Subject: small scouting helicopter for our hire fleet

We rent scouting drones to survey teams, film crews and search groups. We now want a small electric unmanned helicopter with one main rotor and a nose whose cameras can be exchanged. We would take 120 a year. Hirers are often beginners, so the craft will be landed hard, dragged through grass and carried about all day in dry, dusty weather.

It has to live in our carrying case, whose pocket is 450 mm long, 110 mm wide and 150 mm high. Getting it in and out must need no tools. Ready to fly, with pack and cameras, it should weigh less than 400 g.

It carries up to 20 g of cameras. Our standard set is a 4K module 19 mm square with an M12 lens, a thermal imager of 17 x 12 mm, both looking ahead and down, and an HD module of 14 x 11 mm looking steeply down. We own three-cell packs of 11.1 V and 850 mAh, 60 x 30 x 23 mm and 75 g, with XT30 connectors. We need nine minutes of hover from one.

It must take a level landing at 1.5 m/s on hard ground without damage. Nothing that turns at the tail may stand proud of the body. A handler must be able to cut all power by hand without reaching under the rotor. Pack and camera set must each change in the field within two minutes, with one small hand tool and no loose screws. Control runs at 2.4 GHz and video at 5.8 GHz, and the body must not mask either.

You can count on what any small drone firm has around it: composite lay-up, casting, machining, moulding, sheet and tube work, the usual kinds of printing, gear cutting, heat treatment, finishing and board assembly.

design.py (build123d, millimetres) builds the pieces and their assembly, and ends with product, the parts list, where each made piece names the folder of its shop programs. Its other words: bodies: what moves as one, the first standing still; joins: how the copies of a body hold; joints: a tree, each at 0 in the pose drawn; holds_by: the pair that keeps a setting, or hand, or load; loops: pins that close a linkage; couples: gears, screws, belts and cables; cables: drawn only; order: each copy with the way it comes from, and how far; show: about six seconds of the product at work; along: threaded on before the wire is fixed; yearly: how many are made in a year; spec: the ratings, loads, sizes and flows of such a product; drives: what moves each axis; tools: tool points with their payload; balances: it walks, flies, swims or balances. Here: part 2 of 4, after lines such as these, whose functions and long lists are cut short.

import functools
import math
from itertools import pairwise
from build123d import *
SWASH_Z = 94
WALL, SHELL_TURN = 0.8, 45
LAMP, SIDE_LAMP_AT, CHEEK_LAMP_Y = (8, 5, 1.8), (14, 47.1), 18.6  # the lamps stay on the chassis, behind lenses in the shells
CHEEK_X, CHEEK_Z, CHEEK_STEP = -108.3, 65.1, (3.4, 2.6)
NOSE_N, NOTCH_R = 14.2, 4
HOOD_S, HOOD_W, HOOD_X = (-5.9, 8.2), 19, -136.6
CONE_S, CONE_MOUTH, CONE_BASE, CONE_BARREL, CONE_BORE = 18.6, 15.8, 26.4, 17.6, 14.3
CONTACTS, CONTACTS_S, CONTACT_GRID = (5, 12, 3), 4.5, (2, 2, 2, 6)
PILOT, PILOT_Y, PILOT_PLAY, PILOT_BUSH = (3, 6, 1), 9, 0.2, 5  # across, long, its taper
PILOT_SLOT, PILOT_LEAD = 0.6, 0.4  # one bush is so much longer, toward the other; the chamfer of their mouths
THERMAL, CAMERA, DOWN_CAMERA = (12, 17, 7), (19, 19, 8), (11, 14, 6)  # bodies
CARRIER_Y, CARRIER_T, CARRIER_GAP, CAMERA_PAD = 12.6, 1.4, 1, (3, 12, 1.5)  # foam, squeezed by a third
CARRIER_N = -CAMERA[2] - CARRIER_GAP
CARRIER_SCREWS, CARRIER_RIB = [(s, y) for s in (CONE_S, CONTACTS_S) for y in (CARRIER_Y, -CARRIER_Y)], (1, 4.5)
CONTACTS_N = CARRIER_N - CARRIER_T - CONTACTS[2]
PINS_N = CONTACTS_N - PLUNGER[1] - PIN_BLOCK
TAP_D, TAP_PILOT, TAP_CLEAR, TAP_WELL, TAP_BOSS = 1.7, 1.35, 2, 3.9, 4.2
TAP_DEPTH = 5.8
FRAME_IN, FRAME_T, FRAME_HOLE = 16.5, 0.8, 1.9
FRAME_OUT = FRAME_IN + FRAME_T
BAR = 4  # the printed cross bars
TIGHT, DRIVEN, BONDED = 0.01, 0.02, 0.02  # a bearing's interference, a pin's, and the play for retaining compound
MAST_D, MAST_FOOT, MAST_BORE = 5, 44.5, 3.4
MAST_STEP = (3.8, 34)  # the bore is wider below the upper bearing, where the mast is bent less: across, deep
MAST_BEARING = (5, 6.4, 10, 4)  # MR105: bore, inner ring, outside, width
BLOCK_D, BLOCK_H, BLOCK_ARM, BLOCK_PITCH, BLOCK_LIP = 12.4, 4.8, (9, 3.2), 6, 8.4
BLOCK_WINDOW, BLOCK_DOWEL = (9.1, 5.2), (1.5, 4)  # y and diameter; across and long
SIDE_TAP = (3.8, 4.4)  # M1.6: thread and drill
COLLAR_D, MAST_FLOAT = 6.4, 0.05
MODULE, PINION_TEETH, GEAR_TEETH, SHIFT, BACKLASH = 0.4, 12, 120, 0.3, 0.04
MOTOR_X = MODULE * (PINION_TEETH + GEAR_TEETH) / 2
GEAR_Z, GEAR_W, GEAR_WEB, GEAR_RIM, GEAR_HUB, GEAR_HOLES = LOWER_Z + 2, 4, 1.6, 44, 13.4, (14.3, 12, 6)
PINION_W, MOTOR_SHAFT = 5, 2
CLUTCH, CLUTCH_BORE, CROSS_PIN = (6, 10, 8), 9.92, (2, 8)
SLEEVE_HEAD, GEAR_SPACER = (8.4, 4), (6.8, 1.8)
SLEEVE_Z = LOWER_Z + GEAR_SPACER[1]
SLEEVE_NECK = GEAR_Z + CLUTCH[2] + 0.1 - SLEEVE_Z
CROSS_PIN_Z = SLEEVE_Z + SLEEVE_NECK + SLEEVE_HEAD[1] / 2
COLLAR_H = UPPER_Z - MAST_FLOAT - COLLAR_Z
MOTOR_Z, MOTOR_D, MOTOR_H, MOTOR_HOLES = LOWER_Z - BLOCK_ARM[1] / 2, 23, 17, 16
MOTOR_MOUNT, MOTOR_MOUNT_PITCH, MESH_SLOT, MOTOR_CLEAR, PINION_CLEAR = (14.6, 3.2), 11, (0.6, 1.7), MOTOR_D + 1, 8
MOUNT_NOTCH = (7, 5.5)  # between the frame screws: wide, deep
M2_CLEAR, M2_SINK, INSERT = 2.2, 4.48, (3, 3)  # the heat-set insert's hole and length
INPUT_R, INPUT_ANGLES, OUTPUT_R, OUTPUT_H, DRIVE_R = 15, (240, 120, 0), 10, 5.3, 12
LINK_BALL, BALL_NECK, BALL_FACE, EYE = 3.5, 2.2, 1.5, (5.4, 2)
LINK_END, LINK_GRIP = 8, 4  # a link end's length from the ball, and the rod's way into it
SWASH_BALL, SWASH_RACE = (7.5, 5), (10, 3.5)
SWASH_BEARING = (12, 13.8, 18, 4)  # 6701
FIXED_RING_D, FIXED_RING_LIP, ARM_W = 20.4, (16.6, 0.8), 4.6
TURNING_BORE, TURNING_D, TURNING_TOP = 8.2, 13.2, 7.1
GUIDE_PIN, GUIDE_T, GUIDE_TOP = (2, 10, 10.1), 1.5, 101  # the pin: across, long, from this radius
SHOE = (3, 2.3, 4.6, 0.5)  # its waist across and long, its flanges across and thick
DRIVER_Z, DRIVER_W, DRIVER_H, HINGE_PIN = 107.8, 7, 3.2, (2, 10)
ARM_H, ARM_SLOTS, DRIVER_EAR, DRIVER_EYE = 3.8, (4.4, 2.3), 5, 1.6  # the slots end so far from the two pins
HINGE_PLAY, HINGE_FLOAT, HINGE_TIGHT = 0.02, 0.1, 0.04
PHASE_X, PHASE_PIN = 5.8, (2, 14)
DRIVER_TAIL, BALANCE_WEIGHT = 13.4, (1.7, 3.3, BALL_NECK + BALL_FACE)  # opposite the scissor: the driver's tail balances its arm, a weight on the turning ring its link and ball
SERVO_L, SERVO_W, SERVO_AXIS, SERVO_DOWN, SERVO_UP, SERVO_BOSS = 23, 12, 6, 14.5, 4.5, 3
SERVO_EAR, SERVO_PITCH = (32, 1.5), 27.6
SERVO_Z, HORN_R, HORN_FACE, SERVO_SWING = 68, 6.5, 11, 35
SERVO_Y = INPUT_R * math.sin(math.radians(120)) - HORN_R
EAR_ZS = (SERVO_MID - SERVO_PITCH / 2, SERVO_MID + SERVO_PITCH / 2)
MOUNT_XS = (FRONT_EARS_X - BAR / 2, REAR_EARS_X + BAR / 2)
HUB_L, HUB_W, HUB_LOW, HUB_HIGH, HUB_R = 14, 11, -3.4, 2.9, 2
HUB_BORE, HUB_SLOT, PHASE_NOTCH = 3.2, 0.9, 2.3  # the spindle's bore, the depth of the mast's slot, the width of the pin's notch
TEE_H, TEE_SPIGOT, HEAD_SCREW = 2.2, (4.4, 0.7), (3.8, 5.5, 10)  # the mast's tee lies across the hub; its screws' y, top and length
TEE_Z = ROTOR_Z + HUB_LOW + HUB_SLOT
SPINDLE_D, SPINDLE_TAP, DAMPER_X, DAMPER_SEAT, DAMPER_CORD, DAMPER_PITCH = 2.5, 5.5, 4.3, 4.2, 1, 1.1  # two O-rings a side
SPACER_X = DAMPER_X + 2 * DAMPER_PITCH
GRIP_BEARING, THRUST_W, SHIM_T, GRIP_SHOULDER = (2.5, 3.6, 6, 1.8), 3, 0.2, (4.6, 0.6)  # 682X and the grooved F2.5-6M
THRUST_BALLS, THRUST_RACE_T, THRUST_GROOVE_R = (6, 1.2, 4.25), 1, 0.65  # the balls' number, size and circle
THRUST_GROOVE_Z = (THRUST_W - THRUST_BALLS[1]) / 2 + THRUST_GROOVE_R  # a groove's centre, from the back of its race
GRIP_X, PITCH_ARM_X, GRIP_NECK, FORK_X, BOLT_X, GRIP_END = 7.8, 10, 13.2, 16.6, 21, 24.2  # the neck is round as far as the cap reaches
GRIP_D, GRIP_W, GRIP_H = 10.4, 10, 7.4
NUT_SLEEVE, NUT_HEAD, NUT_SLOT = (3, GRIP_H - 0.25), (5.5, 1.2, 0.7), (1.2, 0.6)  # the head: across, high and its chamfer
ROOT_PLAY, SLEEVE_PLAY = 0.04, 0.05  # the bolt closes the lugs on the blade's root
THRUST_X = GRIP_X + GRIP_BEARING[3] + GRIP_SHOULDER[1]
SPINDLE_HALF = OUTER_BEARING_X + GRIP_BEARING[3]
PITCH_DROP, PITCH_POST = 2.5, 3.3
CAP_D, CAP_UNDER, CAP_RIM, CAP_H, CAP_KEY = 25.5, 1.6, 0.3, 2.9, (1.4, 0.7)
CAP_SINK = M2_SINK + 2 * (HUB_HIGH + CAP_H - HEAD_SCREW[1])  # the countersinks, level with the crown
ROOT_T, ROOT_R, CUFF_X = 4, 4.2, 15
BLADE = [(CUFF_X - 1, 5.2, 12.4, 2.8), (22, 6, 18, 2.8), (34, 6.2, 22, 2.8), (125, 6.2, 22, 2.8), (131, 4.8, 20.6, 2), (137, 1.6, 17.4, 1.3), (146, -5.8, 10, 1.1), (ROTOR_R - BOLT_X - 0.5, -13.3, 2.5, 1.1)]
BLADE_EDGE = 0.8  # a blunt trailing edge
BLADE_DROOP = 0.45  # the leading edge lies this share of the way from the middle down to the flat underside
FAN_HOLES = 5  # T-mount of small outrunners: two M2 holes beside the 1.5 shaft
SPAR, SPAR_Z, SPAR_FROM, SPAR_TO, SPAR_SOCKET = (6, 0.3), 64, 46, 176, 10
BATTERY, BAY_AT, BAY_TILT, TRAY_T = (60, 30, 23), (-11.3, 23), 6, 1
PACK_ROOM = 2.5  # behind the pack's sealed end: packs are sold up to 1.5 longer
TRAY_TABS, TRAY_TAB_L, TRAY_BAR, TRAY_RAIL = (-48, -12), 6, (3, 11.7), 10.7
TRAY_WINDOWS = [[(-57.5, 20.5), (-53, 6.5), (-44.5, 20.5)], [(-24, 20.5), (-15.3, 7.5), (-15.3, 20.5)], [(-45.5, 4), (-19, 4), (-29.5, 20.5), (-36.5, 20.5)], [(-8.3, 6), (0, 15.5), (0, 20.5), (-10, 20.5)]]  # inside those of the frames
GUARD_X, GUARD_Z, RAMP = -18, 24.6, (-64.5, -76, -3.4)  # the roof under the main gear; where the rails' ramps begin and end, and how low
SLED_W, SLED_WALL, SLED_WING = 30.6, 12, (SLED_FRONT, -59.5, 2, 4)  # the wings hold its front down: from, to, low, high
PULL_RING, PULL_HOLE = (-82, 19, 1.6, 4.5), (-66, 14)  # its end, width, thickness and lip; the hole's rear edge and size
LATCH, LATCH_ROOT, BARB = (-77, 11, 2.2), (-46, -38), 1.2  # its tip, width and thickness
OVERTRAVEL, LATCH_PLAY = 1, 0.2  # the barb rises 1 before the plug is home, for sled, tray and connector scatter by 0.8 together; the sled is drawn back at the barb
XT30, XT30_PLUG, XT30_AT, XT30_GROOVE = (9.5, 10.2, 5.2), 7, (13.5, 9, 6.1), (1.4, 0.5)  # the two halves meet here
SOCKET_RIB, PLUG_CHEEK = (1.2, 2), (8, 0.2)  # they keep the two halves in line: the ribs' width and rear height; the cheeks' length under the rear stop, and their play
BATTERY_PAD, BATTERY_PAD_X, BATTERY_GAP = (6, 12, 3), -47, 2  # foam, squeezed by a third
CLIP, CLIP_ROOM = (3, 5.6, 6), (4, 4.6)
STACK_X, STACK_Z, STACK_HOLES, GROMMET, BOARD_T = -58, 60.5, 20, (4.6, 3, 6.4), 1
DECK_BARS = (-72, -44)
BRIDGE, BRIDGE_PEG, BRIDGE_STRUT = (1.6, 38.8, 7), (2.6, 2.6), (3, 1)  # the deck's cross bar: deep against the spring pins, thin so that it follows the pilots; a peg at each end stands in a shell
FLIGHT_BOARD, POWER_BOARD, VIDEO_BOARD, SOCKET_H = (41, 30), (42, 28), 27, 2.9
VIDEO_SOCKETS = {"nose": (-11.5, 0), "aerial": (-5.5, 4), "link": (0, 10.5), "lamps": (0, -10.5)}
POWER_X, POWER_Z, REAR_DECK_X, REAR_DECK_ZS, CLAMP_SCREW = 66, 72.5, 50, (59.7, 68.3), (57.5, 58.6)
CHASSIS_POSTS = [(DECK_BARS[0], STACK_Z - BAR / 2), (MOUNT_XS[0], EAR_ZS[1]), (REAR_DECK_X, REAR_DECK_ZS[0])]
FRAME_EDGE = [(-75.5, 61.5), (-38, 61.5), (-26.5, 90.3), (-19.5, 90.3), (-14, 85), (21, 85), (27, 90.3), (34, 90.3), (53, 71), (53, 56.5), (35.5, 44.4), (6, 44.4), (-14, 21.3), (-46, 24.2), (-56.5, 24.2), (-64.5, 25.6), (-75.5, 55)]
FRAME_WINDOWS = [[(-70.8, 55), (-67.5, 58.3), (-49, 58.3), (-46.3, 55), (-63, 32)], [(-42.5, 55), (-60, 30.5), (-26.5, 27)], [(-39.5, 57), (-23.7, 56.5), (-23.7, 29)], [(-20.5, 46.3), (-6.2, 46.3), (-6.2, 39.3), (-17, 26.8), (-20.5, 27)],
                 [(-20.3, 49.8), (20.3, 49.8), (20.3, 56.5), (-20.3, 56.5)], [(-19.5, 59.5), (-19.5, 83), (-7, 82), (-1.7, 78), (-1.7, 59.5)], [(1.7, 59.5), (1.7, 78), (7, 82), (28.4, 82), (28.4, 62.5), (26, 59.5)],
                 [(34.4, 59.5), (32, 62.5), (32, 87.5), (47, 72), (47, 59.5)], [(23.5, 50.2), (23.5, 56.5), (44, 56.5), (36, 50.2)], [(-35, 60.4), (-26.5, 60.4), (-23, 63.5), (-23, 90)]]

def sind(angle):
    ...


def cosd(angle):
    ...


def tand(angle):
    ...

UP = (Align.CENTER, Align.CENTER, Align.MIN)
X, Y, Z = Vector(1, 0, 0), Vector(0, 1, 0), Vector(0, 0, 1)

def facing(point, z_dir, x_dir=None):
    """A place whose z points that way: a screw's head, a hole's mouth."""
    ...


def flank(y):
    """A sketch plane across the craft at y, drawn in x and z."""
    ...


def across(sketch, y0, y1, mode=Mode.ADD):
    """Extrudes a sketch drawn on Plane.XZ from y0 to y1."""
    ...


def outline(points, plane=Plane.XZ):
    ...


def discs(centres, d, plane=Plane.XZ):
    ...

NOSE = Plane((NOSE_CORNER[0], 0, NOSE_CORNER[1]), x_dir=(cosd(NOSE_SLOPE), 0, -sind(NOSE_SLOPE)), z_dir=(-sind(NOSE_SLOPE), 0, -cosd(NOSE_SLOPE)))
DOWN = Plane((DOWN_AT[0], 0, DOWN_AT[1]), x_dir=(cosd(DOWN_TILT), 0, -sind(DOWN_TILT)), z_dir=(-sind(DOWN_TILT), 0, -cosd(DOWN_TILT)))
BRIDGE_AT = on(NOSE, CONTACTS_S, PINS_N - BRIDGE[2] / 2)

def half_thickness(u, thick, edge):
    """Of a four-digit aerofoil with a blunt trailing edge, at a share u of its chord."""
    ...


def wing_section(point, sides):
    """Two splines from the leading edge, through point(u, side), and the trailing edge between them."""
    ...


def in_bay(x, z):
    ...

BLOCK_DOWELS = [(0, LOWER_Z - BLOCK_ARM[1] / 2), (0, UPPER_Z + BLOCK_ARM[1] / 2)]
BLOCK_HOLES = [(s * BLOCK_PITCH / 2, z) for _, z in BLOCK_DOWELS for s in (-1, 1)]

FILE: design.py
MOTOR_SLOTS = [(MOTOR_X + s * MOTOR_MOUNT_PITCH / 2, MOTOR_Z) for s in (-1, 1)]
NYLON_HOLES = [(DECK_BARS[1], STACK_Z - BAR / 2), (MOUNT_XS[0], EAR_ZS[0]), *((MOUNT_XS[1], z) for z in EAR_ZS), (REAR_DECK_X, REAR_DECK_ZS[1]), in_bay(*TRAY_BAR)]


def make_side_frame():
    with BuildPart() as frame:
        with BuildSketch() as plate:
            Polygon(FRAME_EDGE[::-1], align=None)
            fillet(plate.vertices(), 2.5)
            for corners in FRAME_WINDOWS:
                window = outline(corners, Plane.XY)
                add(window.fillet_2d(1.5, window.vertices()), mode=Mode.SUBTRACT)
            with Locations(BLOCK_HOLES + NYLON_HOLES + CHASSIS_POSTS):
                Circle(FRAME_HOLE / 2, mode=Mode.SUBTRACT)
            with Locations(MOTOR_SLOTS):  # the mesh is set from outside
                SlotCenterToCenter(*MESH_SLOT, mode=Mode.SUBTRACT)
            with Locations(BLOCK_DOWELS):
                Circle(BLOCK_DOWEL[0] / 2 + 0.01, mode=Mode.SUBTRACT)
            with Locations([in_bay(x, -TRAY_T / 2) for x in TRAY_TABS]):
                Rectangle(TRAY_TAB_L + 0.5, TRAY_T + 0.35, rotation=-BAY_TILT, mode=Mode.SUBTRACT)
        extrude(amount=FRAME_T)
    return frame.part


def lead_in(d, width=0.3):
    """Chamfers the mouth of a bore at the present place."""
    Cone(d / 2 - width, d / 2 + 3 * width, 4 * width, mode=Mode.SUBTRACT)


def side_holes(centres, d, depth, half=FRAME_IN):
    """Blind holes into both ends of a cross member, for the side frames' screws."""
    with Locations([facing((x, s * half, z), (0, s, 0)) for x, z in centres for s in (1, -1)]):
        Hole(d / 2, depth)


def block_plan():
    with BuildSketch() as plan:
        Circle(BLOCK_D / 2)
        Rectangle(BLOCK_ARM[0], 2 * FRAME_IN)
        fillet([v for v in plan.vertices() if abs(v.Y) < BLOCK_D / 2 and abs(v.Y) > 1], 3)
    return plan.sketch


def make_bearing_block():
    """The bearing goes in from z = 0, against a lip that touches its outer ring only."""
    with BuildPart() as block:
        extrude(block_plan(), amount=BLOCK_ARM[1])
        Cylinder(BLOCK_D / 2, BLOCK_H, align=UP)
        Cylinder((MAST_BEARING[2] - TIGHT) / 2, MAST_BEARING[3], align=UP, mode=Mode.SUBTRACT)
        with Locations(Rot(180, 0, 0)):
            lead_in(MAST_BEARING[2])
        Hole(BLOCK_LIP / 2)
        with GridLocations(0, 2 * BLOCK_WINDOW[0], 1, 2):
            Hole(BLOCK_WINDOW[1] / 2)
        side_holes([(s * BLOCK_PITCH / 2, BLOCK_ARM[1] / 2) for s in (1, -1)], 1.6, SIDE_TAP[1])
        side_holes([(0, BLOCK_ARM[1] / 2)], BLOCK_DOWEL[0] - DRIVEN, BLOCK_DOWEL[1])
    return block.part


def motor_mount_plan():
    with BuildSketch() as plan:
        Rectangle(MOTOR_MOUNT[0], 2 * FRAME_IN)
        with GridLocations(0, 2 * FRAME_IN, 1, 2):
            SlotOverall(2 * MOUNT_NOTCH[1], MOUNT_NOTCH[0], rotation=90, mode=Mode.SUBTRACT)
    return plan.sketch


def make_motor_mount():
    """The motor's face bears on z = 0."""
    with BuildPart() as mount:
        extrude(motor_mount_plan(), amount=MOTOR_MOUNT[1] / 2, both=True)
        with BuildSketch():
            Circle(MOTOR_CLEAR / 2)
        extrude(amount=-MOTOR_MOUNT[1], mode=Mode.SUBTRACT)
        Hole(PINION_CLEAR / 2)
        with GridLocations(0, MOTOR_HOLES, 1, 2):
            Hole(M2_CLEAR / 2)
        side_holes([(s * MOTOR_MOUNT_PITCH / 2, 0) for s in (1, -1)], 1.6, SIDE_TAP[1])
    return mount.part


def make_servo_mount():
    """A bulkhead with a window for two servos; the rear one holds one, and cables pass beside it."""
    with BuildPart() as mount:
        with BuildSketch(Plane.YZ):
            with GridLocations(0, SERVO_PITCH, 1, 2):
                Rectangle(2 * FRAME_IN, BAR)
        extrude(amount=BAR / 2, both=True)
        with BuildSketch(Plane.YZ):
            with GridLocations(2 * FRAME_IN - 2.5, 0, 2, 1):
                Rectangle(2.5, SERVO_PITCH)
        extrude(amount=0.8, both=True)
        with BuildSketch(Plane.YZ):  # bosses that cover the screws' points
            with GridLocations(2 * SERVO_Y, SERVO_PITCH, 2, 2):
                Circle(BAR / 2 - 0.2)
        extrude(amount=-BAR / 2 - 1.3)
        with Locations(Plane.YZ):
            with GridLocations(2 * SERVO_Y, SERVO_PITCH, 2, 2):
                Hole(TAP_PILOT / 2)
        side_holes([(0, s * SERVO_PITCH / 2) for s in (1, -1)], TAP_PILOT, TAP_DEPTH)
    return mount.part


def make_swash_guide():
    """Lies on the front servos' upper ears; the shoe on the fixed ring's pin runs in its slot."""
    high = GUIDE_TOP - EAR_ZS[1]
    with BuildPart() as guide:
        with BuildSketch() as plate:
            Polygon((-SERVO_Y - 2.6, -2.1), (SERVO_Y + 2.6, -2.1), (SERVO_Y + 2.6, 2.2), (5, 4), (3.8, high), (-3.8, high), (-5, 4), (-SERVO_Y - 2.6, 2.2), align=None)
            fillet(plate.vertices(), 1)
            with Locations((0, high)):
                SlotOverall(2 * high + 0.2, SHOE[0] + 0.2, rotation=90, mode=Mode.SUBTRACT)
            with GridLocations(2 * SERVO_Y, 0, 2, 1):
                Circle(FRAME_HOLE / 2, mode=Mode.SUBTRACT)
        extrude(amount=GUIDE_T)
    return guide.part


def connector_seat(middle, length, way):
    """The room for one half of the pack's connector, open upward (1) or downward (-1), less a key for each of its grooves."""
    _, y, z = XT30_AT
    with BuildPart() as seat:
        with Locations((middle, y, z + 2 * way)):
            Box(length, XT30[1] + 0.2, XT30[2] + 4)
            with GridLocations(0, XT30[1] + 0.2, 1, 2):
                Box(XT30_GROOVE[0] - 0.2, 2 * XT30_GROOVE[1], XT30[2] + 4, mode=Mode.SUBTRACT)
    return seat.part


def make_battery_tray():
    """Ramps lead the sled onto two rails and over the latch. Walls keep the pouch off the frames, a roof off the main gear."""
    half, top, low = FRAME_IN - 0.1, -WALL, -WALL - TRAY_T
    (start, foot, sill), (tip, wide, thick), (_, wing, wing_low, wing_high) = RAMP, LATCH, SLED_WING
    x, y, z = XT30_AT
    notch = [(start - 4, wing_high + 4), (start - 4, wing_high + 2), (start, wing_high + 0.15), (wing + OVERTRAVEL, wing_high + 0.15), (wing + OVERTRAVEL, wing_low - 0.15), (start, wing_low - 0.15), (start - 4, top)]
    with BuildPart() as tray:
        for s in (1, -1):
            across(outline([(1, top), (start, top), (start, low), (1, low)]), s * TRAY_RAIL, s * half)
            across(outline([(start, top), (foot, sill + WALL), (foot, sill), (start, low)]), s * TRAY_RAIL, s * (TRAY_RAIL + 3))
            with BuildSketch(flank(s * (half - WALL / 2))):
                Polygon((start - 4, low), (TRAY_BAR[0] - BAR / 2, low), (TRAY_BAR[0] + BAR / 2, TRAY_BAR[1] - BAR / 2), (TRAY_BAR[0] + BAR / 2, TRAY_BAR[1] + BAR / 2), (1, GUARD_Z + WALL), (GUARD_X, GUARD_Z + WALL),
                        (GUARD_X - 3, BATTERY[2]), (start + 1, BATTERY[2]), *notch, align=None)
                for corners in TRAY_WINDOWS:
                    window = outline(corners, Plane.XY)
                    add(window.fillet_2d(1.5, window.vertices()), mode=Mode.SUBTRACT)
            extrude(amount=WALL / 2, both=True)
            for tab in TRAY_TABS:
                across(outline([(tab + i * TRAY_TAB_L / 2, j) for i, j in ((-1, 0), (1, 0), (1, -TRAY_T), (-1, -TRAY_T))]), s * (half - WALL / 2), s * (FRAME_OUT + 0.4))
        across(outline([(1, GUARD_Z), (1, GUARD_Z + WALL), (GUARD_X, GUARD_Z + WALL), (GUARD_X, GUARD_Z + 0.4), (GUARD_X + 1, GUARD_Z)]), -half, half)
        with Locations((TRAY_TABS[1], 0, low)):  # tie between the rails
            Box(3, 2 * half, TRAY_T, align=UP)
        across(outline([(LATCH_ROOT[0], top), (LATCH_ROOT[1], top), (LATCH_ROOT[1], low - 0.8), (LATCH_ROOT[0], top - thick)]), -half, half)
        barb, back = PULL_HOLE[0] - OVERTRAVEL, -BARB - 0.1
        across(outline([(LATCH_ROOT[0], top), (SLED_WING[0], back), (barb, back), (barb, 0), (barb - 0.8, 0), (barb - 4, back), (tip, sill + WALL), (tip, sill), (barb, sill), (LATCH_ROOT[0], top - thick)]), -wide / 2, wide / 2)
        with Locations((TRAY_BAR[0], 0, TRAY_BAR[1])):  # rear stop
            Box(BAR, 2 * FRAME_IN, BAR)
        # The socket hangs from it between two ribs, and the right wall runs on to the socket's cheek
        roof, inner, crown, under, rear = TRAY_BAR[1] - BAR / 2, y - XT30[1] / 2 - 1, TRAY_BAR[1] + BAR / 2, z - XT30[2] / 2, x + XT30[0] - 1.5
        across(outline([(TRAY_BAR[0], roof), (x + 0.2, roof), (x + 0.2, under), (rear, under), (rear, roof), (TRAY_BAR[0], roof + 2.4)]), inner, half)
        for side in (inner, half - SOCKET_RIB[0]):
            across(outline([(TRAY_BAR[0], roof), (rear, roof), (rear, roof + SOCKET_RIB[1]), (x, crown), (TRAY_BAR[0], crown)]), side, side + SOCKET_RIB[0])
        across(outline([(TRAY_BAR[0] - BAR / 2, low), (x + 0.2, under), (x + 0.2, roof), (TRAY_BAR[0] - BAR / 2, roof)]), half - WALL, half)
        add(connector_seat(x + XT30[0] / 2, XT30[0], -1), mode=Mode.SUBTRACT)
        side_holes([TRAY_BAR], TAP_PILOT, TAP_DEPTH)
    return tray.part


def make_battery_sled():
    """Each pack is taped into one, against the front wall, and its leads are cut to length. Its plug meets the socket as it slides home; a fingertip in its ring presses the latch down and draws it out."""
    long, half = BATTERY[0] + PACK_ROOM, SLED_W / 2
    (end, ring_w, ring_t, lip), (edge, hole), (front, wing, wing_low, wing_high) = PULL_RING, PULL_HOLE, SLED_WING
    x, y, z = XT30_AT
    with BuildPart() as sled:
        with BuildSketch() as floor:
            with Locations(((front + WALL) / 2, 0)):
                Rectangle(WALL - front, SLED_W)
            chamfer(floor.vertices().group_by(Axis.X)[-1], 0.7)
            with Locations([(-long / 2, s * 7.6) for s in (1, -1)]):
                RectangleRounded(long - 8, 8.4, 3, mode=Mode.SUBTRACT)
        extrude(amount=-WALL)
        across(outline([(front, 0), (-long, 0), (-long, SLED_WALL), (front, SLED_WALL)]), -half, half)
        across(outline([(0, 0), (WALL, 0), (WALL, SLED_WALL), (0, SLED_WALL)]), 0.7 - half, half - 0.7)
        for s in (1, -1):
            across(outline([(front - 1.4, wing_low), (wing, wing_low), (wing, wing_high), (front - 1.4, wing_high)]), s * (half - 0.2), s * (FRAME_IN - 0.1))
            across(outline([(front, 0), (front, 2 * wing_high), (front - 1.4, wing_high), (front - 1.4, wing_low)]), s * (half - 3), s * half)  # the wing's root
            across(outline([(front, 0), (front, SLED_WALL - 2), (edge - 3, 0)]), s * (ring_w / 2 - WALL), s * ring_w / 2)
        with BuildSketch(Plane.XY.offset(-WALL)) as ring_plan:
            with Locations(((end + front) / 2, 0)):
                Rectangle(front - end, ring_w)
            fillet(ring_plan.vertices().group_by(Axis.X)[0], 4)
            with Locations((edge - hole / 2, 0)):
                RectangleRounded(hole, hole, 1.4, mode=Mode.SUBTRACT)
        extrude(amount=ring_t)
        across(outline([(edge, 0), (edge, -BARB), (edge + 1, -BARB), (front, -WALL), (front, 0)]), -LATCH[1] / 2, LATCH[1] / 2)  # the tooth that the barb holds
        across(outline([(end, 0), (edge - hole, 0), (edge - hole, lip), (end + 0.8, lip)]), 4 - ring_w / 2, ring_w / 2 - 4)
        cheek = TRAY_BAR[1] - BAR / 2 - PLUG_CHEEK[1]  # the tray's rear stop holds the plug's bracket down while it is drawn out
        across(outline([(0, -WALL), (WALL, -WALL), (x - 0.2, z - XT30[2] / 2 - WALL), (x - 0.2, z + XT30[2] / 2), (PLUG_CHEEK[0], cheek), (0, cheek)]), y - XT30[1] / 2 - 0.9, y + XT30[1] / 2 + 0.9)
        add(connector_seat(x - XT30_PLUG / 2, 2 * x - XT30_PLUG + 1, 1), mode=Mode.SUBTRACT)
    return sled.part


def contacts_rim():
    """Locates one half of the nose's connector, whose back lies on z = 0; its leads pass between the two ends."""
    with BuildSketch() as rim:
        Rectangle(CONTACTS[0] + 1.9, CONTACTS[1] + 1.9)
        Rectangle(CONTACTS[0] + 0.2, CONTACTS[1] + 0.2, mode=Mode.SUBTRACT)
        Rectangle(CONTACTS[0] + 2, CONTACTS[1] - 4.4, mode=Mode.SUBTRACT)
    return rim.sketch

def pilot_bushes(width):
    """One is round and places the nose; the other is a slot, which only keeps it from turning."""
    with BuildSketch() as bushes:
        with Locations((0, -PILOT_Y)):
            Circle(width / 2)
        with Locations((0, PILOT_Y)):
            SlotCenterToCenter(PILOT_SLOT, width, rotation=90)
    return bushes.sketch


def make_board_deck():
    """Carries the boards and steadies the pack through a foam pad. Its bridge holds the nose's connector, the cheek lamps, the aerials and the radio."""
    bar_z, (x, z), (strut_w, strut_t) = STACK_Z - BAR / 2, BRIDGE_AT, BRIDGE_STRUT
    seat, bush = NOSE.location * Pos(CONTACTS_S, 0, PINS_N), CONTACTS_N - PINS_N + 0.5
    with BuildPart() as deck:
        with Locations([(bar, 0, bar_z) for bar in DECK_BARS]):
            Box(BAR, 2 * FRAME_IN, BAR)
        with Locations([(bar, 0, STACK_Z) for bar in DECK_BARS]):  # the bars are low between the ribs, which leaves room for the service socket
            Box(BAR, STACK_HOLES - 2, BAR + 0.8, mode=Mode.SUBTRACT)
        under, over = ([in_bay(BATTERY_PAD_X + s * BATTERY_PAD[0] / 2, BATTERY[2] + BATTERY_GAP + t) for s in (-1, 1)] for t in (0, WALL))
        for s in (1, -1):
            across(outline([(DECK_BARS[0], STACK_Z), (DECK_BARS[0], STACK_Z - BAR), *under, (DECK_BARS[1], STACK_Z - BAR), (DECK_BARS[1], STACK_Z)]), s * STACK_HOLES / 2 - 0.5, s * STACK_HOLES / 2 + 0.5)
        across(outline(under + over[::-1]), -STACK_HOLES / 2, STACK_HOLES / 2)
        with Locations((STACK_X, 0, STACK_Z)):
            with GridLocations(STACK_HOLES, STACK_HOLES, 2, 2):
                Cylinder(2.7, BAR, align=(Align.CENTER, Align.CENTER, Align.MAX))
                Hole(INSERT[0] / 2, BAR)
        with Locations(seat * Pos(0, 0, -BRIDGE[2])):
            Box(*BRIDGE, align=UP)
        with Locations([seat * Pos(0, s * (CONTACTS[1] / 2 - 0.6), -WALL) for s in (1, -1)]):
            Box(CONTACTS[0] + 1.9, 3.1, WALL, align=UP)
        extrude(seat * contacts_rim(), amount=CONTACTS[2] - 1)
        mouths = seat * Pos(0, 0, bush)  # the pilots' bushes stand higher than the pins
        extrude(mouths * pilot_bushes(PILOT_BUSH), amount=-bush - WALL)
        extrude(mouths * pilot_bushes(PILOT[0] + PILOT_PLAY), amount=-bush - WALL, mode=Mode.SUBTRACT)
        chamfer([edge for face in deck.faces().filter_by_position(mouths.z_axis, -0.01, 0.01).filter_by(Plane(mouths)) for wire in face.inner_wires() for edge in wire.edges()], PILOT_LEAD)
        for s in (1, -1):
            with BuildSketch(flank(s * (FRAME_IN - 0.1 - strut_t / 2))):
                SlotCenterPoint(((x + DECK_BARS[0]) / 2, (z + bar_z) / 2), (x, z), strut_w)
            extrude(amount=strut_t / 2, both=True)
            across(outline([(x - 2.2, z + 1), (CHEEK_X - 3, CHEEK_Z - 1.5), (CHEEK_X + 2, CHEEK_Z - 1.5), (x + 1.8, z + 1)]), s * (CHEEK_LAMP_Y - WALL), s * CHEEK_LAMP_Y)
            with Locations(facing((x, s * CHEEK_LAMP_Y, z), s * Y)):
                add(turned([(0, 0), (BRIDGE_PEG[0], 0), (BRIDGE_PEG[0], (tip := BRIDGE[1] / 2 + BRIDGE_PEG[1] - CHEEK_LAMP_Y) - 0.6), (BRIDGE_PEG[0] - 1.2, tip), (0, tip)]))
        side_holes([(bar, bar_z) for bar in DECK_BARS], TAP_PILOT, TAP_DEPTH)
    return deck.part


def make_spar_clamp():
    """From the spar's axis: a slit collar between the frames, with a shelf for the power board."""
    bars, middle, top = [z - SPAR_Z for z in REAR_DECK_ZS], POWER_X - REAR_DECK_X, POWER_Z - SPAR_Z
    x, z = CLAMP_SCREW[0] - REAR_DECK_X, CLAMP_SCREW[1] - SPAR_Z
    with BuildPart() as clamp:
        with Locations([(0, 0, h) for h in bars]):
            Box(BAR, 2 * FRAME_IN, BAR)
        with BuildSketch(Plane.YZ.offset(SPAR_FROM - REAR_DECK_X)):
            Circle(SPAR[0] / 2 + 1.3)
        extrude(amount=x + 2.5 - SPAR_FROM + REAR_DECK_X)
        with Locations((x, -1.7, z + 0.3)):
            Box(5, 8.2, 5)
        with Locations([((middle + STACK_HOLES / 2) / 2, s * STACK_HOLES / 2, bars[1]) for s in (1, -1)]):
            Box(middle + STACK_HOLES / 2, 1.2, BAR)
        with BuildSketch(Plane.XY.offset(top)):
            with Locations((middle, 0)):
                with GridLocations(STACK_HOLES, STACK_HOLES, 2, 2):
                    Circle(TAP_BOSS / 2 - 0.2)
        extrude(amount=bars[1] - BAR / 2 - top)
        with Locations((middle, 0, top)):
            with GridLocations(STACK_HOLES, STACK_HOLES, 2, 2):
                Hole(TAP_PILOT / 2)
        with Locations(Plane.YZ):
            Hole(SPAR[0] / 2 + 0.03)
        with Locations(facing((SPAR_FROM - REAR_DECK_X, 0, 0), (-1, 0, 0))):  # wider where the collar is closed
            Hole(SPAR[0] / 2 + 0.15, CLAMP_SCREW[0] - SPAR_FROM - 2.9)
        with Locations((x, 0, -5)):  # slit, and the cut that frees the jaws
            Box(6, 0.8, 10, mode=Mode.SUBTRACT)
        with Locations((x - 2.9, 0, -5)):
            Box(0.8, 10, 10, mode=Mode.SUBTRACT)
        across(discs([(x, z)], TAP_CLEAR), 0, 3, Mode.SUBTRACT)
        across(discs([(x, z)], TAP_PILOT), -6, 0, Mode.SUBTRACT)
        side_holes([(0, h) for h in bars], TAP_PILOT, TAP_DEPTH)
    return clamp.part


def make_camera_carrier():
    """In the nose's coordinates: presses the three cameras into their seats, through foam pads, and carries the nose's connector and its pilots on a ribbed beam between two posts."""
    back, thermal, (d, long, taper) = CARRIER_N, sum(HOOD_S) / 2, PILOT
    beam = (CONTACTS[0] + 1.9, 2 * CARRIER_Y + TAP_BOSS)
    down = NOSE.location.inverse() * DOWN.location * Pos(0, 0, -1 - DOWN_CAMERA[2] - CARRIER_GAP)
    with BuildPart() as carrier:
        with Locations([(down.position.X, s * 5, back) for s in (1, -1)]):
            Box(3, 1.6, 10, align=UP)
        split(bisect_by=Plane(down), keep=Keep.BOTTOM)
        with BuildSketch(Plane.XY.offset(back)):
            with Locations([((thermal + down.position.X) / 2, s * 5) for s in (1, -1)]):
                Rectangle(down.position.X - thermal + 3, 2.4)
            with Locations((CONE_S, 0)):
                SlotCenterToCenter(2 * CARRIER_Y, 4.6, rotation=90)
            with Locations((CONTACTS_S, 0)):
                Rectangle(*beam)
                Rectangle(beam[0] - 2 * CARRIER_RIB[0], CONTACTS[1] - 4.4, mode=Mode.SUBTRACT)
            with Locations(CARRIER_SCREWS):
                Circle(TAP_CLEAR / 2, mode=Mode.SUBTRACT)
        extrude(amount=-CARRIER_T)
        for s in (1, -1):
            with BuildSketch(Plane.YZ.offset(CONTACTS_S + s * (beam[0] - CARRIER_RIB[0]) / 2)):
                Polygon((-beam[1] / 2, back), (beam[1] / 2, back), (PILOT_Y - 2, back + CARRIER_RIB[1]), (2 - PILOT_Y, back + CARRIER_RIB[1]), align=None)
            extrude(amount=CARRIER_RIB[0] / 2, both=True)
        with Locations([(CONTACTS_S, s * PILOT_Y, back - CARRIER_T) for s in (1, -1)]):
            add(turned([(0, -long), (d - 1.6, -long), (d, taper - long), (d, 0), (0, 0)]))
        with Locations([(thermal, s * 5, back) for s in (1, -1)]):
            Box(3, 1.6, NOSE_N - 1 - THERMAL[2] - CARRIER_GAP - back, align=UP)
        with Locations([(CONE_S, s * (CAMERA[1] / 2 + 0.5), back) for s in (1, -1)]):  # kerbs beside the main camera
            Box(4.6, 0.8, CARRIER_GAP + 1.5, align=UP)
        extrude(Pos(CONTACTS_S, 0, back - CARRIER_T) * contacts_rim(), amount=1 - CONTACTS[2])
    return carrier.part


def board(size, hole):
    with BuildPart() as pcb:
        with BuildSketch():
            RectangleRounded(*size, 2)
            with GridLocations(STACK_HOLES, STACK_HOLES, 2, 2):
                Circle(hole / 2, mode=Mode.SUBTRACT)
        extrude(amount=BOARD_T)
    return pcb.part


def make_flight_board():
    return board(FLIGHT_BOARD, GROMMET[1])


def make_power_board():
    return board(POWER_BOARD, TAP_CLEAR)


# ---- Main drive

def turned(points):
    """A round piece from its half section, as (diameter, z)."""
    with BuildPart() as piece:
        with BuildSketch(Plane.XZ):
            Polygon([(d / 2, z) for d, z in points], align=None)
        revolve(axis=Axis.Z)
    return piece.part


def ring(bore, outside, width, z=0.0):
    return turned([(bore, z), (outside, z), (outside, z + width), (bore, z + width)])


def tee_plan():
    """The mast's head and the cap's stem: as wide as the mast, and as long as the hub is wide."""
    with BuildSketch() as plan:
        Circle(HUB_W / 2)
        Rectangle(MAST_D, HUB_W + 1, mode=Mode.INTERSECT)
    return plan.sketch


def make_mast():
    """Hollow. It ends under the spindle in a tee, which lies in the hub's slot and takes the two head screws."""
    top, (spigot, high) = TEE_Z - MAST_FOOT, TEE_SPIGOT
    with BuildPart() as mast:
        add(turned([(0, 0), (MAST_D - 0.6, 0), (MAST_D, 0.3), (MAST_D, top - TEE_H), (0, top - TEE_H)]))
        extrude(Pos(0, 0, top) * tee_plan(), amount=-TEE_H)
        add(turned([(0, top), (spigot, top), (spigot, top + high - 0.2), (spigot - 0.4, top + high), (0, top + high)]))
        with Locations(Rot(180, 0, 0)):
            CounterBoreHole(MAST_BORE / 2, MAST_STEP[0] / 2, MAST_STEP[1])
        with Locations([(0, s * HEAD_SCREW[0], top) for s in (1, -1)]):
            Hole(1, TEE_H)
        with Locations([Plane.XZ * Pos(0, z - MAST_FOOT) for z in (CROSS_PIN_Z, DRIVER_Z)]):
            Hole(CROSS_PIN[0] / 2)
    return mast.part


def make_mast_collar():
    """Takes the rotor's lift from the pinned clutch sleeve to the upper bearing's inner ring."""
    return ring(MAST_D + 0.1, COLLAR_D, COLLAR_H)


def make_gear_spacer():
    return ring(MAST_D + 0.1, *GEAR_SPACER)


def tip_diameter(teeth, shift):
    return MODULE * (teeth + 2 + 2 * shift)


def involute(teeth, shift):
    """The outline of a spur gear of 20 degrees, with a tooth on +x."""
    pitch = MODULE * teeth / 2
    base, root, tip = pitch * cosd(20), pitch + MODULE * (shift - 1.25), tip_diameter(teeth, shift) / 2
    roll = lambda r: math.tan(a := math.acos(min(base / r, 1))) - a
    half = lambda r: (MODULE * (math.pi / 2 + 2 * shift * tand(20)) - BACKLASH) / (2 * pitch) + roll(pitch) - roll(r)
    polar = lambda r, a: Vector(r * math.cos(a), r * math.sin(a))
    flank_radii, edges = (root, (max(root, base) + tip) / 2, tip), []
    for k in range(teeth):
        mid, step = 2 * math.pi * k / teeth, 2 * math.pi / teeth
        up, down = ([polar(r, mid + s * half(r)) for r in flank_radii[::-s]] for s in (-1, 1))
        edges += [Edge.make_three_point_arc(*up), Edge.make_line(up[2], down[0]), Edge.make_three_point_arc(*down), Edge.make_line(down[2], polar(root, mid + step - half(root)))]
    return Face(Wire(edges))


def make_main_gear():
    with BuildPart() as gear:
        extrude(involute(GEAR_TEETH, -SHIFT), amount=GEAR_W, dir=(0, 0, 1))
        with Locations((0, 0, GEAR_W)):
            Hole(GEAR_RIM / 2, GEAR_W - GEAR_WEB)
        Cylinder(GEAR_HUB / 2, CLUTCH[2], align=UP)
        Hole(CLUTCH_BORE / 2)
        with Locations((0, 0, CLUTCH[2])):
            lead_in(CLUTCH_BORE)
        with PolarLocations(GEAR_HOLES[0], GEAR_HOLES[2]):
            Hole(GEAR_HOLES[1] / 2)
    return gear.part


def make_pinion():
    with BuildPart() as pinion:
        extrude(involute(PINION_TEETH, SHIFT), amount=PINION_W, dir=(0, 0, 1))
        Hole((MOTOR_SHAFT - DRIVEN) / 2)
    return pinion.part


# ---- Swashplate

def radial(angle, radius, z=0.0):
    """A place on a circle round the mast, with its z pointing outward."""
    return facing((radius * cosd(angle), radius * sind(angle), z), (cosd(angle), sind(angle), 0), (0, 0, 1))


def armed(diameter, arms, blend):
    """A disc with straight arms, as (angle, reach, width), blended into it."""
    with BuildSketch() as plan:
        Circle(diameter / 2)
        for angle, reach, width in arms:
            with PolarLocations(reach / 2, 1, angle):
                Rectangle(reach, width)
        fillet([v for v in plan.vertices() if abs(math.hypot(v.X, v.Y) - diameter / 2) < 0.001], blend)
    return plan.sketch


def fixed_ring_plan():
    return armed(FIXED_RING_D, [(a, INPUT_R - BALL_NECK, ARM_W) for a in (*INPUT_ANGLES, 180)], 1.6)


def make_fixed_ring():
    half, reach = SWASH_BEARING[3] / 2, INPUT_R - BALL_NECK
    with BuildPart() as fixed:
        extrude(Pos(0, 0, half) * fixed_ring_plan(), amount=-2 * half - FIXED_RING_LIP[1])
        with Locations((0, 0, half)):
            CounterBoreHole(FIXED_RING_LIP[0] / 2, (SWASH_BEARING[2] - TIGHT) / 2, 2 * half)
            lead_in(SWASH_BEARING[2])
        with Locations([radial(a, reach) for a in INPUT_ANGLES]):
            Hole(0.8, 5)
        with Locations(radial(180, reach)):
            Hole((GUIDE_PIN[0] - DRIVEN) / 2, 5)
    return fixed.part


def make_guide_shoe():
    """A spool that its flanges keep in the guide's slot, while the pin slides in it as the swashplate tilts."""
    waist, long, flange, thick = SHOE
    half = [(GUIDE_PIN[0] + 0.05, long / 2 + thick), (flange, long / 2 + thick), (flange, long / 2), (waist, long / 2)]
    return turned(half + [(d, -z) for d, z in half[::-1]])


OUTPUTS = [(90, OUTPUT_R), (270, OUTPUT_R), (180, DRIVE_R), (0, DRIVE_R)]  # two pitch links, the scissor, the balance weight


def turning_ring_plan():
    return armed(TURNING_BORE + 2.8, [(a, r - BALL_NECK, ARM_W - 0.6) for a, r in OUTPUTS], 1.1)


def make_turning_ring():
    half, step, spigot = SWASH_BEARING[3] / 2, 2 * OUTPUT_H - TURNING_TOP, SWASH_BEARING[0] - BONDED
    with BuildPart() as turning:
        add(turned([(0, -half), (spigot - 0.4, -half), (spigot, 0.2 - half), (spigot, half), (TURNING_D, half), (TURNING_D, step), (0, step)]))
        extrude(Pos(0, 0, step) * turning_ring_plan(), amount=TURNING_TOP - step)
        with Locations(Pos(0, 0, -half) * Rot(180, 0, 0)):
            CounterBoreHole(TURNING_BORE / 2, (SWASH_RACE[0] + BONDED) / 2, half + SWASH_RACE[1] / 2)
            lead_in(SWASH_RACE[0], 0.2)
        with Locations([radial(a, r - BALL_NECK, OUTPUT_H) for a, r in OUTPUTS]):
            Hole(0.8, 6.5)
    return turning.part


def make_balance_weight():
    return ring(*BALANCE_WEIGHT)


def driver_plan():
    with BuildSketch() as plan:
        with Locations(((DRIVER_TAIL - DRIVER_W / 2) / 2, 0)):
            RectangleRounded(DRIVER_TAIL + DRIVER_W / 2, DRIVER_W, 1.5)
    return plan.sketch


def make_swash_driver():
    """Pinned to the mast by the scissor's pivot. Its upright pin lets the hub go on one way only, and its tail is the scissor's counterweight."""
    with BuildPart() as driver:
        extrude(driver_plan(), amount=DRIVER_H / 2, both=True)
        Hole(MAST_D / 2 + 0.01)
        with Locations((0, 0, DRIVER_H / 2)):
            lead_in(MAST_D)
        with Locations((PHASE_X, 0)):
            Hole((PHASE_PIN[0] - DRIVEN) / 2)
        with Locations(Plane.XZ):
            Hole((HINGE_PIN[0] - DRIVEN) / 2)
    return driver.part


def arm_side():
    with BuildSketch() as side_view:
        SlotCenterPoint((-DRIVE_R / 2, 0), (0, 0), ARM_H)
    return side_view.sketch


def make_driver_arm():
    """From its pivot on the mast's axis, toward -x: one fork straddles the driver, the other the link."""
    with BuildPart() as arm:
        extrude(Plane.XZ * arm_side(), amount=HINGE_PIN[1] / 2, both=True)
        Box(2 * ARM_SLOTS[0], DRIVER_W + HINGE_FLOAT, ARM_H, mode=Mode.SUBTRACT)
        with Locations((-DRIVE_R, 0, 0)):
            Box(2 * ARM_SLOTS[1], DRIVER_EAR + HINGE_FLOAT, ARM_H, mode=Mode.SUBTRACT)
        with Locations(Plane.XZ):
            Hole((HINGE_PIN[0] + HINGE_PLAY) / 2)
        with Locations(Plane.XZ * Pos(-DRIVE_R, 0)):
            Hole((HINGE_PIN[0] - HINGE_TIGHT) / 2)
    return arm.part


# ---- Rotor head

def hub_side():
    with BuildSketch() as side_view:
        with Locations((0, (HUB_LOW + HUB_HIGH) / 2)):
            RectangleRounded(HUB_L, HUB_HIGH - HUB_LOW, HUB_R)
    return side_view.sketch


def make_rotor_hub():
    """The spindle floats in its dampers and teeters 2.5 degrees, until the spacers meet their seats."""
    with BuildPart() as hub:
        across(Plane.XZ * hub_side(), -HUB_W / 2, HUB_W / 2)
        with Locations((0, 0, HUB_LOW)):
            Box(MAST_D + 0.02, HUB_W, 2 * HUB_SLOT, mode=Mode.SUBTRACT)
        with Locations(facing((0, 0, HUB_LOW + HUB_SLOT), -Z)):
            Hole(TEE_SPIGOT[0] / 2 + 0.015, TEE_SPIGOT[1] + 0.6)
        with Locations((0, 0, HUB_HIGH)):
            Box(CAP_KEY[0] + 0.05, HUB_W, 2 * CAP_KEY[1] + 0.1, mode=Mode.SUBTRACT)
        with GridLocations(0, 2 * HEAD_SCREW[0], 1, 2):
            Hole(M2_CLEAR / 2)
        with Locations([facing((s * HUB_L / 2, 0, 0), (s, 0, 0)) for s in (1, -1)]):
            CounterBoreHole(HUB_BORE / 2, DAMPER_SEAT / 2, HUB_L / 2 - DAMPER_X, HUB_L / 2)
            lead_in(DAMPER_SEAT)
        with BuildSketch(Plane.XY.offset(HUB_LOW)):  # notch for the phasing pin
            with Locations((PHASE_X + 1.9, 0)):
                SlotCenterToCenter(4, PHASE_NOTCH)
        extrude(amount=HUB_SLOT, mode=Mode.SUBTRACT)
    return hub.part


def make_hub_cap():
    """Its stem is keyed into the hub's top."""
    with BuildPart() as cap:
        with BuildSketch(Plane.XZ):
            with BuildLine():
                Polyline((CAP_D / 2, CAP_UNDER + CAP_RIM), (CAP_D / 2, CAP_UNDER), (0, CAP_UNDER), (0, CAP_H))
                TangentArc((0, CAP_H), (CAP_D / 2, CAP_UNDER + CAP_RIM), tangent=(1, 0))
            make_face()
        revolve(axis=Axis.Z)
        extrude(tee_plan(), amount=CAP_UNDER)
        with BuildSketch():
            add(tee_plan())
            Rectangle(CAP_KEY[0], HUB_W + 1, mode=Mode.INTERSECT)
        extrude(amount=-CAP_KEY[1])
        with Locations([(0, s * HEAD_SCREW[0], CAP_H) for s in (1, -1)]):
            CounterSinkHole(M2_CLEAR / 2, CAP_SINK / 2, 5, 90)
    return cap.part


def make_spindle():
    with BuildPart() as spindle:
        Cylinder(SPINDLE_D / 2, 2 * SPINDLE_HALF)
        chamfer(spindle.edges().filter_by(GeomType.CIRCLE), 0.1)
        with Locations([facing((0, 0, s * SPINDLE_HALF), (0, 0, s)) for s in (1, -1)]):
            Hole(0.8, SPINDLE_TAP)
    return spindle.part


def make_damper_spacer():
    return ring(SPINDLE_D + 0.05, GRIP_BEARING[1], GRIP_X - SPACER_X)


def fork_section():
    with BuildSketch() as section:
        Circle(GRIP_D / 2)
        Rectangle(GRIP_W, GRIP_H, mode=Mode.INTERSECT)
    return section.sketch


def pitch_arm_section():
    """Across the blade: the grip's neck and the arm on its leading side."""
    with BuildSketch() as section:
        Circle(GRIP_H / 2)
        with Locations((OUTPUT_R, -PITCH_DROP)):
            Circle(PITCH_POST / 2)
        SlotCenterPoint((OUTPUT_R / 2, -PITCH_DROP / 2), (OUTPUT_R, -PITCH_DROP), 1.8)
        fillet([v for v in section.vertices() if 3 < v.X < OUTPUT_R and abs(v.Y + v.X * PITCH_DROP / OUTPUT_R) > 0.85], 1.6)
    return section.sketch


def make_blade_grip():
    """The bearings go in between the lugs; the blade's root is clamped on a land at each side of their bore."""
    seat = GRIP_BEARING[2] / 2
    with BuildPart() as grip:
        extrude(Plane.YZ.offset(GRIP_NECK) * fork_section(), amount=GRIP_END - GRIP_NECK)
        with BuildSketch():  # the lugs' round ends
            with Locations((GRIP_END, 0)):
                Rectangle(GRIP_W, 2 * GRIP_W)
            with Locations((GRIP_END - GRIP_W / 2, 0)):
                Circle(GRIP_W / 2, mode=Mode.SUBTRACT)
        extrude(amount=GRIP_H, both=True, mode=Mode.SUBTRACT)
        extrude(Plane.YZ.offset(GRIP_X) * pitch_arm_section(), amount=GRIP_NECK - GRIP_X)
        with Locations((PITCH_ARM_X, GRIP_W / 2, 0)):  # beside the fork the arm is thinner, to dip into the pylon's opening
            Box(GRIP_NECK - PITCH_ARM_X, OUTPUT_R, 2 * GRIP_H, align=(Align.MIN, Align.MIN, Align.CENTER), mode=Mode.SUBTRACT)
        with BuildSketch(Plane.YZ.offset(BALL_NECK)):
            with Locations((OUTPUT_R, -PITCH_DROP)):
                Circle(PITCH_POST / 2)
        extrude(amount=GRIP_X - BALL_NECK)
        with Locations((GRIP_END, 0, 0)):
            Box(2 * (GRIP_END - FORK_X), 2 * GRIP_W, ROOT_T + ROOT_PLAY, mode=Mode.SUBTRACT)
        with Locations(facing((GRIP_END, 0, 0), (1, 0, 0))):
            CounterBoreHole(GRIP_SHOULDER[0] / 2, seat + 0.005, GRIP_END - THRUST_X, GRIP_END)
            lead_in(GRIP_BEARING[2], 0.2)
        with Locations(facing((GRIP_X, 0, 0), (-1, 0, 0))):
            Hole(seat - TIGHT / 2, GRIP_BEARING[3])
            lead_in(GRIP_BEARING[2], 0.2)
        with Locations(facing((BALL_NECK, OUTPUT_R, -PITCH_DROP), (-1, 0, 0))):
            Hole(0.8, 4)
        with Locations(facing((BOLT_X, 0, -GRIP_H / 2), (0, 0, -1))):
            Hole((NUT_SLEEVE[0] + SLEEVE_PLAY) / 2)
    return grip.part


def make_blade_nut():
    """The blade folds on its sleeve. That ends short of the bolt's head, so that the bolt draws both lugs onto the root."""
    (d, long), (head, high, edge) = NUT_SLEEVE, NUT_HEAD
    with BuildPart() as nut:
        add(turned([(2, -long), (d - 0.2, -long), (d, 0.1 - long), (d, 0), (head, 0), (head, high - edge), (head - 2 * edge, high), (2, high)]))
        with Locations((0, 0, high)):
            Box(head, NUT_SLOT[0], 2 * NUT_SLOT[1], mode=Mode.SUBTRACT)
    return nut.part


def aerofoil(x, lead, chord, thick):
    """A flat-bottomed section with a blunt trailing edge, which lifts as a symmetric one does at 4 degrees more."""
    half = lambda u: half_thickness(u, thick, BLADE_EDGE)
    under = lambda u: -thick / 2 + (1 - BLADE_DROOP) * (thick / 2 - half(u)) * (u < 0.25)
    return wing_section(lambda u, k: Vector(x, lead - chord * u, under(u) + k * half(u)), (2, 0))


@functools.cache
def make_main_blade():
    """From its bolt; the leading edge is at +y."""
    _, lead, chord, _ = BLADE[0]
    with BuildPart() as blade:
        with BuildSketch():
            Circle(ROOT_R)
            Polygon((0, -ROOT_R), (7, -ROOT_R), (CUFF_X, lead - chord - 1.2), (CUFF_X, lead + 0.5), (7, ROOT_R), (0, ROOT_R), align=None)
        extrude(amount=ROOT_T / 2, both=True)
        chamfer(blade.edges().filter_by(Axis.Y).group_by(Axis.X)[-1], 0.5)
        add(Solid.make_loft([aerofoil(*row) for row in BLADE], ruled=True))
        Hole(NUT_SLEEVE[0] / 2 + SLEEVE_PLAY)
    return blade.part


# ---- Bought parts

def screw(d, length, head, high, recess, crown=0.15, point=0.0):
    """The head stands on z = 0. A recess of 6 is a hexagon socket, of 4 a cross."""
    with BuildPart() as part:
        Cylinder(head / 2, high, align=UP)
        chamfer(part.edges().group_by(Axis.Z)[-1], crown)
        add(turned([(0, -length), (d * (0.2 if point else 0.75), -length), (d, (point or d / 8) - length), (d, 0), (0, 0)]))
        drive(d, high, recess)
    return part.part


def drive(d, top, recess):
    if recess == 6:
        sketch = Face(Wire.make_polygon([(0.48 * d * cosd(a), 0.48 * d * sind(a)) for a in range(0, 360, 60)]))
        extrude(Pos(0, 0, top) * sketch, amount=d / 2, dir=(0, 0, -1), mode=Mode.SUBTRACT)
    else:
        with Locations((0, 0, top)):
            Box(d, d / 4, d * 0.9, mode=Mode.SUBTRACT)
            Box(d / 4, d, d * 0.9, mode=Mode.SUBTRACT)


def cap_screw(d, length):
    return screw(d, length, {1.6: 3, 2: 3.8}[d], d, 6)


def pan_screw(d, length):
    return screw(d, length, 2 * d, 0.8 * d, 4, 0.35 * d)


def tapping_screw(length):
    return screw(TAP_D, length, 3.2, 1.4, 4, 0.5, 1.36)


def make_head_screw():
    with BuildPart() as part:
        add(turned([(0, -HEAD_SCREW[2]), (1.6, -HEAD_SCREW[2]), (2, 0.2 - HEAD_SCREW[2]), (2, -1.24), (M2_SINK, 0), (0, 0)]))
        drive(1.5, 0, 6)
    return part.part


def make_blade_bolt():
    with BuildPart() as bolt:
        add(turned([(0, -6), (1.5, -6), (2, -5.75), (2, 0), (4, 0), (4, 0.35), (3.7, 0.5), (0, 0.5)]))
        drive(1.4, 0.5, 6)
    return bolt.part


def dowel(d, length):
    return turned([(0, 0), (0.8 * d, 0), (d, d / 10), (d, length - d / 10), (0.8 * d, length), (0, length)])


def make_cross_pin():
    """A slotted spring pin, as it sits in its hole."""
    d, long = CROSS_PIN
    with BuildPart() as pin:
        add(turned([(1.2, 0), (d - 0.3, 0), (d, 0.4), (d, long - 0.4), (d - 0.3, long), (1.2, long)]))
        with Locations((d / 2, 0, 0)):
            Box(d, 0.2, long, align=UP, mode=Mode.SUBTRACT)
    return pin.part


def raceway(size, play):
    """The row of balls, where it runs in the inner ring's groove."""
    _, inner, _, width = size
    return [(inner + play, 0.7 * width), (inner + play - 0.5, 0.6 * width), (inner + play - 0.5, 0.4 * width), (inner + play, 0.3 * width)]


def inner_ring(size):
    bore, inner, _, width = size
    return turned([(inner, 0), (bore, 0), (bore, width), (inner, width), *raceway(size, 0)])


def outer_ring(size):
    """With its balls, and its shields or seals."""
    _, inner, outside, width = size
    rim = outside - (outside - inner) * 0.4
    return turned([(inner + 0.1, 0.2), (rim, 0.2), (rim, 0), (outside, 0), (outside, width), (rim, width), (rim, width - 0.2), (inner + 0.1, width - 0.2), *raceway(size, 0.1)])


def make_clutch_sleeve():
    head, top = SLEEVE_HEAD[0], SLEEVE_NECK + SLEEVE_HEAD[1]
    with BuildPart() as sleeve:
        add(turned([(MAST_D + 0.02, 0), (CLUTCH[0] - 0.3, 0), (CLUTCH[0], 0.15), (CLUTCH[0], SLEEVE_NECK), (head, SLEEVE_NECK), (head, top - 0.3), (head - 0.6, top), (MAST_D + 0.02, top)]))
        with Locations(Plane.XZ * Pos(0, CROSS_PIN_Z - SLEEVE_Z)):
            Hole(CROSS_PIN[0] / 2)
    return sleeve.part


def make_thrust_race():
    """The wide-bored race, toward the hub, with its caged balls bedded in its groove."""
    count, ball, circle = THRUST_BALLS
    with BuildPart() as race:
        add(ring(SPINDLE_D + 0.2, GRIP_BEARING[2], THRUST_RACE_T))
        with Locations((0, 0, THRUST_GROOVE_Z + 0.02)):
            Torus(circle / 2, THRUST_GROOVE_R, mode=Mode.SUBTRACT)
        add(ring(SPINDLE_D + 0.3, GRIP_BEARING[2] - 0.3, 0.5, THRUST_W / 2 - 0.25))
        with Locations((0, 0, THRUST_W / 2)):
            with PolarLocations(circle / 2, count):
                Sphere(ball / 2)
    return race.part


def make_thrust_washer():
    """The close-bored race, on the spindle, with its groove toward the hub."""
    with BuildPart() as washer:
        add(ring(SPINDLE_D, GRIP_BEARING[2] - 0.2, THRUST_RACE_T, THRUST_W - THRUST_RACE_T))
        with Locations((0, 0, THRUST_W - THRUST_GROOVE_Z)):
            Torus(THRUST_BALLS[2] / 2, THRUST_GROOVE_R, mode=Mode.SUBTRACT)
    return washer.part


def o_ring(bore, cord):
    with BuildPart() as part:
        Torus((bore + cord) / 2, cord / 2)
    return part.part


def foam_pad(size):
    """Stuck on by its face at z = 0, and drawn at its free thickness."""
    with BuildPart() as pad:
        Box(*size, align=(Align.CENTER, Align.CENTER, Align.MAX))
    return pad.part


def make_cable_clip():
    """Stuck on by its face at y = 0; the leads run along x."""
    with BuildPart() as clip:
        with BuildSketch(Plane.YZ):
            with Locations((CLIP[1] / 2, 0)):
                RectangleRounded(*CLIP[1:], 0.6)
                RectangleRounded(*CLIP_ROOM, 0.8, mode=Mode.SUBTRACT)
            with Locations((CLIP[1], 0)):
                Rectangle(2, 0.6, mode=Mode.SUBTRACT)
        extrude(amount=CLIP[0] / 2, both=True)
    return clip.part


def make_swash_ball():
    with BuildPart() as ball:
        Sphere(SWASH_BALL[0] / 2)
        Box(10, 10, SWASH_BALL[1], mode=Mode.INTERSECT)
        Hole(MAST_D / 2 + 0.02)
    return ball.part


def make_swash_ball_race():
    with BuildPart() as race:
        Cylinder(SWASH_RACE[0] / 2, SWASH_RACE[1])
        Sphere(SWASH_BALL[0] / 2 + 0.02, mode=Mode.SUBTRACT)
    return race.part


def make_link_ball():
    """Its neck, at -z, bears on the arm that it is screwed to."""
    with BuildPart() as ball:
        Sphere(LINK_BALL / 2)
        split(bisect_by=Plane.XY.offset(BALL_FACE), keep=Keep.BOTTOM)
        with Locations((0, 0, -BALL_NECK)):
            Cylinder(1.1, 1.2, align=UP)
        Hole(0.82)
    return ball.part


def make_link_end():
    """The ball's axis is z; the shank points to +x."""
    with BuildPart() as end:
        with BuildSketch():
            Circle(EYE[0] / 2)
            with Locations((2, 0)):
                Rectangle(4, 2.6)
        extrude(amount=EYE[1] / 2, both=True)
        with Locations(Plane.YZ.offset(3.3)):
            Cylinder(1.4, LINK_END - 3.3, align=UP)
        Sphere(LINK_BALL / 2 + 0.02, mode=Mode.SUBTRACT)
        with Locations(Plane.YZ.offset(LINK_END)):
            Hole(0.8, LINK_GRIP + 0.5)
    return end.part


def make_driver_link():
    """A ball link with a hinge eye across it."""
    reach = DRIVER_Z - SWASH_Z - OUTPUT_H
    with BuildPart() as link:
        with BuildSketch():
            Circle(EYE[0] / 2)
            with Locations((reach / 2, 0)):
                Rectangle(reach, 3.4)
        extrude(amount=DRIVER_EYE / 2, both=True)
        across(discs([(reach, 0)], ARM_H), -DRIVER_EAR / 2, DRIVER_EAR / 2)
        Sphere(LINK_BALL / 2 + 0.02, mode=Mode.SUBTRACT)
        with Locations(Plane.XZ * Pos(reach, 0)):
            Hole(HINGE_PIN[0] / 2 + 0.015)
    return link.part

def make_servo_case():
    """The ears' underside is z = 0, the output's axis z, the longer end +x."""
    middle = SERVO_L / 2 - SERVO_AXIS
    with BuildPart() as case:
        with BuildSketch(Plane.XY.offset(-SERVO_DOWN)):
            with Locations((middle, 0)):
                RectangleRounded(SERVO_L, SERVO_W, 0.8)
        extrude(amount=SERVO_DOWN + SERVO_UP)
        with BuildSketch():
            with Locations((middle, 0)):
                RectangleRounded(SERVO_EAR[0], 7, 1.5)
                with GridLocations(SERVO_PITCH, 0, 2, 1):
                    Circle(1, mode=Mode.SUBTRACT)
        extrude(amount=SERVO_EAR[1])
        with BuildSketch(Plane.XY.offset(SERVO_UP)):
            Circle(SERVO_W / 2 - 0.4)
            with Locations((6.2, 0)):
                Circle(2.6)
        extrude(amount=SERVO_BOSS)
        with Locations((0, 0, SERVO_UP + SERVO_BOSS)):
            Hole(2, 3)
    return case.part


def make_servo_horn():
    """The output shaft with its horn, which points to +x."""
    top = SERVO_UP + SERVO_BOSS
    with BuildPart() as horn:
        add(turned([(0, top - 3), (3.9, top - 3), (3.9, top + 0.3), (6, top + 0.3), (6, HORN_FACE), (3.4, HORN_FACE), (3, HORN_FACE + 0.8), (0, HORN_FACE + 0.8)]))
        with BuildSketch(Plane.XY.offset(HORN_FACE)):
            SlotCenterPoint((HORN_R / 2, 0), (HORN_R, 0), 4)
        extrude(amount=-2.8)
        with Locations((HORN_R, 0, HORN_FACE)):
            Hole(0.8, 3)
        drive(1.8, HORN_FACE + 0.8, 4)
    return horn.part


def outrunner_stator(d, high, base, holes, count, shaft):
    """Base, bearing tube and nine wound poles; the mounting face is z = 0."""
    with BuildPart() as stator:
        Cylinder(d / 2 - 0.3, base, align=UP)
        Cylinder(d * 0.15, high - 2.8, align=UP)
        with BuildSketch(Plane.XY.offset(base + 0.8)):
            with PolarLocations(d * 0.25, 9):
                RectangleRounded(d * 0.26, d * 0.12, d * 0.03)
        extrude(amount=high - base - 3.6)
        Hole(shaft / 2 + 0.03)
        with PolarLocations(holes / 2, count, 90):
            Hole(1, base)
    return stator.part


def outrunner_bell(d, high, base, shaft, below, above):
    """Magnet ring, vented end and shaft."""
    with BuildPart() as bell:
        add(turned([(0, -below), (shaft, -below), (shaft, high - 2.8), (shaft + 1.5, high - 2.8), (shaft + 1.5, high - 2.3), (d * 0.82, high - 2.3), (d * 0.82, base + 0.4), (d, base + 0.4),
                    (d, high - 0.6), (d - 1.2, high), (0, high)]))
        if above:
            Cylinder(shaft / 2, high + above, align=UP)
        with Locations((0, 0, high)):
            with PolarLocations(d * 0.32, 6, 30):
                Hole(d * 0.07, 2.4)
            if above:
                with GridLocations(FAN_HOLES, 0, 2, 1):
                    Hole(1, 2.4)
    return bell.part


def module(size, lens=(), sockets=()):
    """A bought electronic unit that stands on z = 0, with its lens as (diameter, height) steps and its sockets as (x, y)."""
    with BuildPart() as unit:
        with BuildSketch():
            RectangleRounded(size[0], size[1], 0.8)
        extrude(amount=size[2])
        z = size[2]
        for d, high in lens:
            with Locations((0, 0, z)):
                Cylinder(d / 2, high, align=UP)
            z += high
        if lens:
            with Locations((0, 0, z - 0.5)):
                Cone(lens[-1][0] * 0.26, lens[-1][0] * 0.4, 0.5, align=UP, mode=Mode.SUBTRACT)
        for x, y in sockets:
            with Locations((x, y, size[2])):
                Box(2.9, 5, 2, align=UP)
    return unit.part


def make_video_module():
    with BuildPart() as video:
        add(board((VIDEO_BOARD, VIDEO_BOARD), GROMMET[1]))
        with Locations((4.5, 0, BOARD_T)):  # shield and heat spreader
            Box(14, 13, 2.5, align=UP)
        with Locations([(x, y, BOARD_T) for x, y in VIDEO_SOCKETS.values()]):
            Box(2.9, 5, SOCKET_H, align=UP)
    return video.part
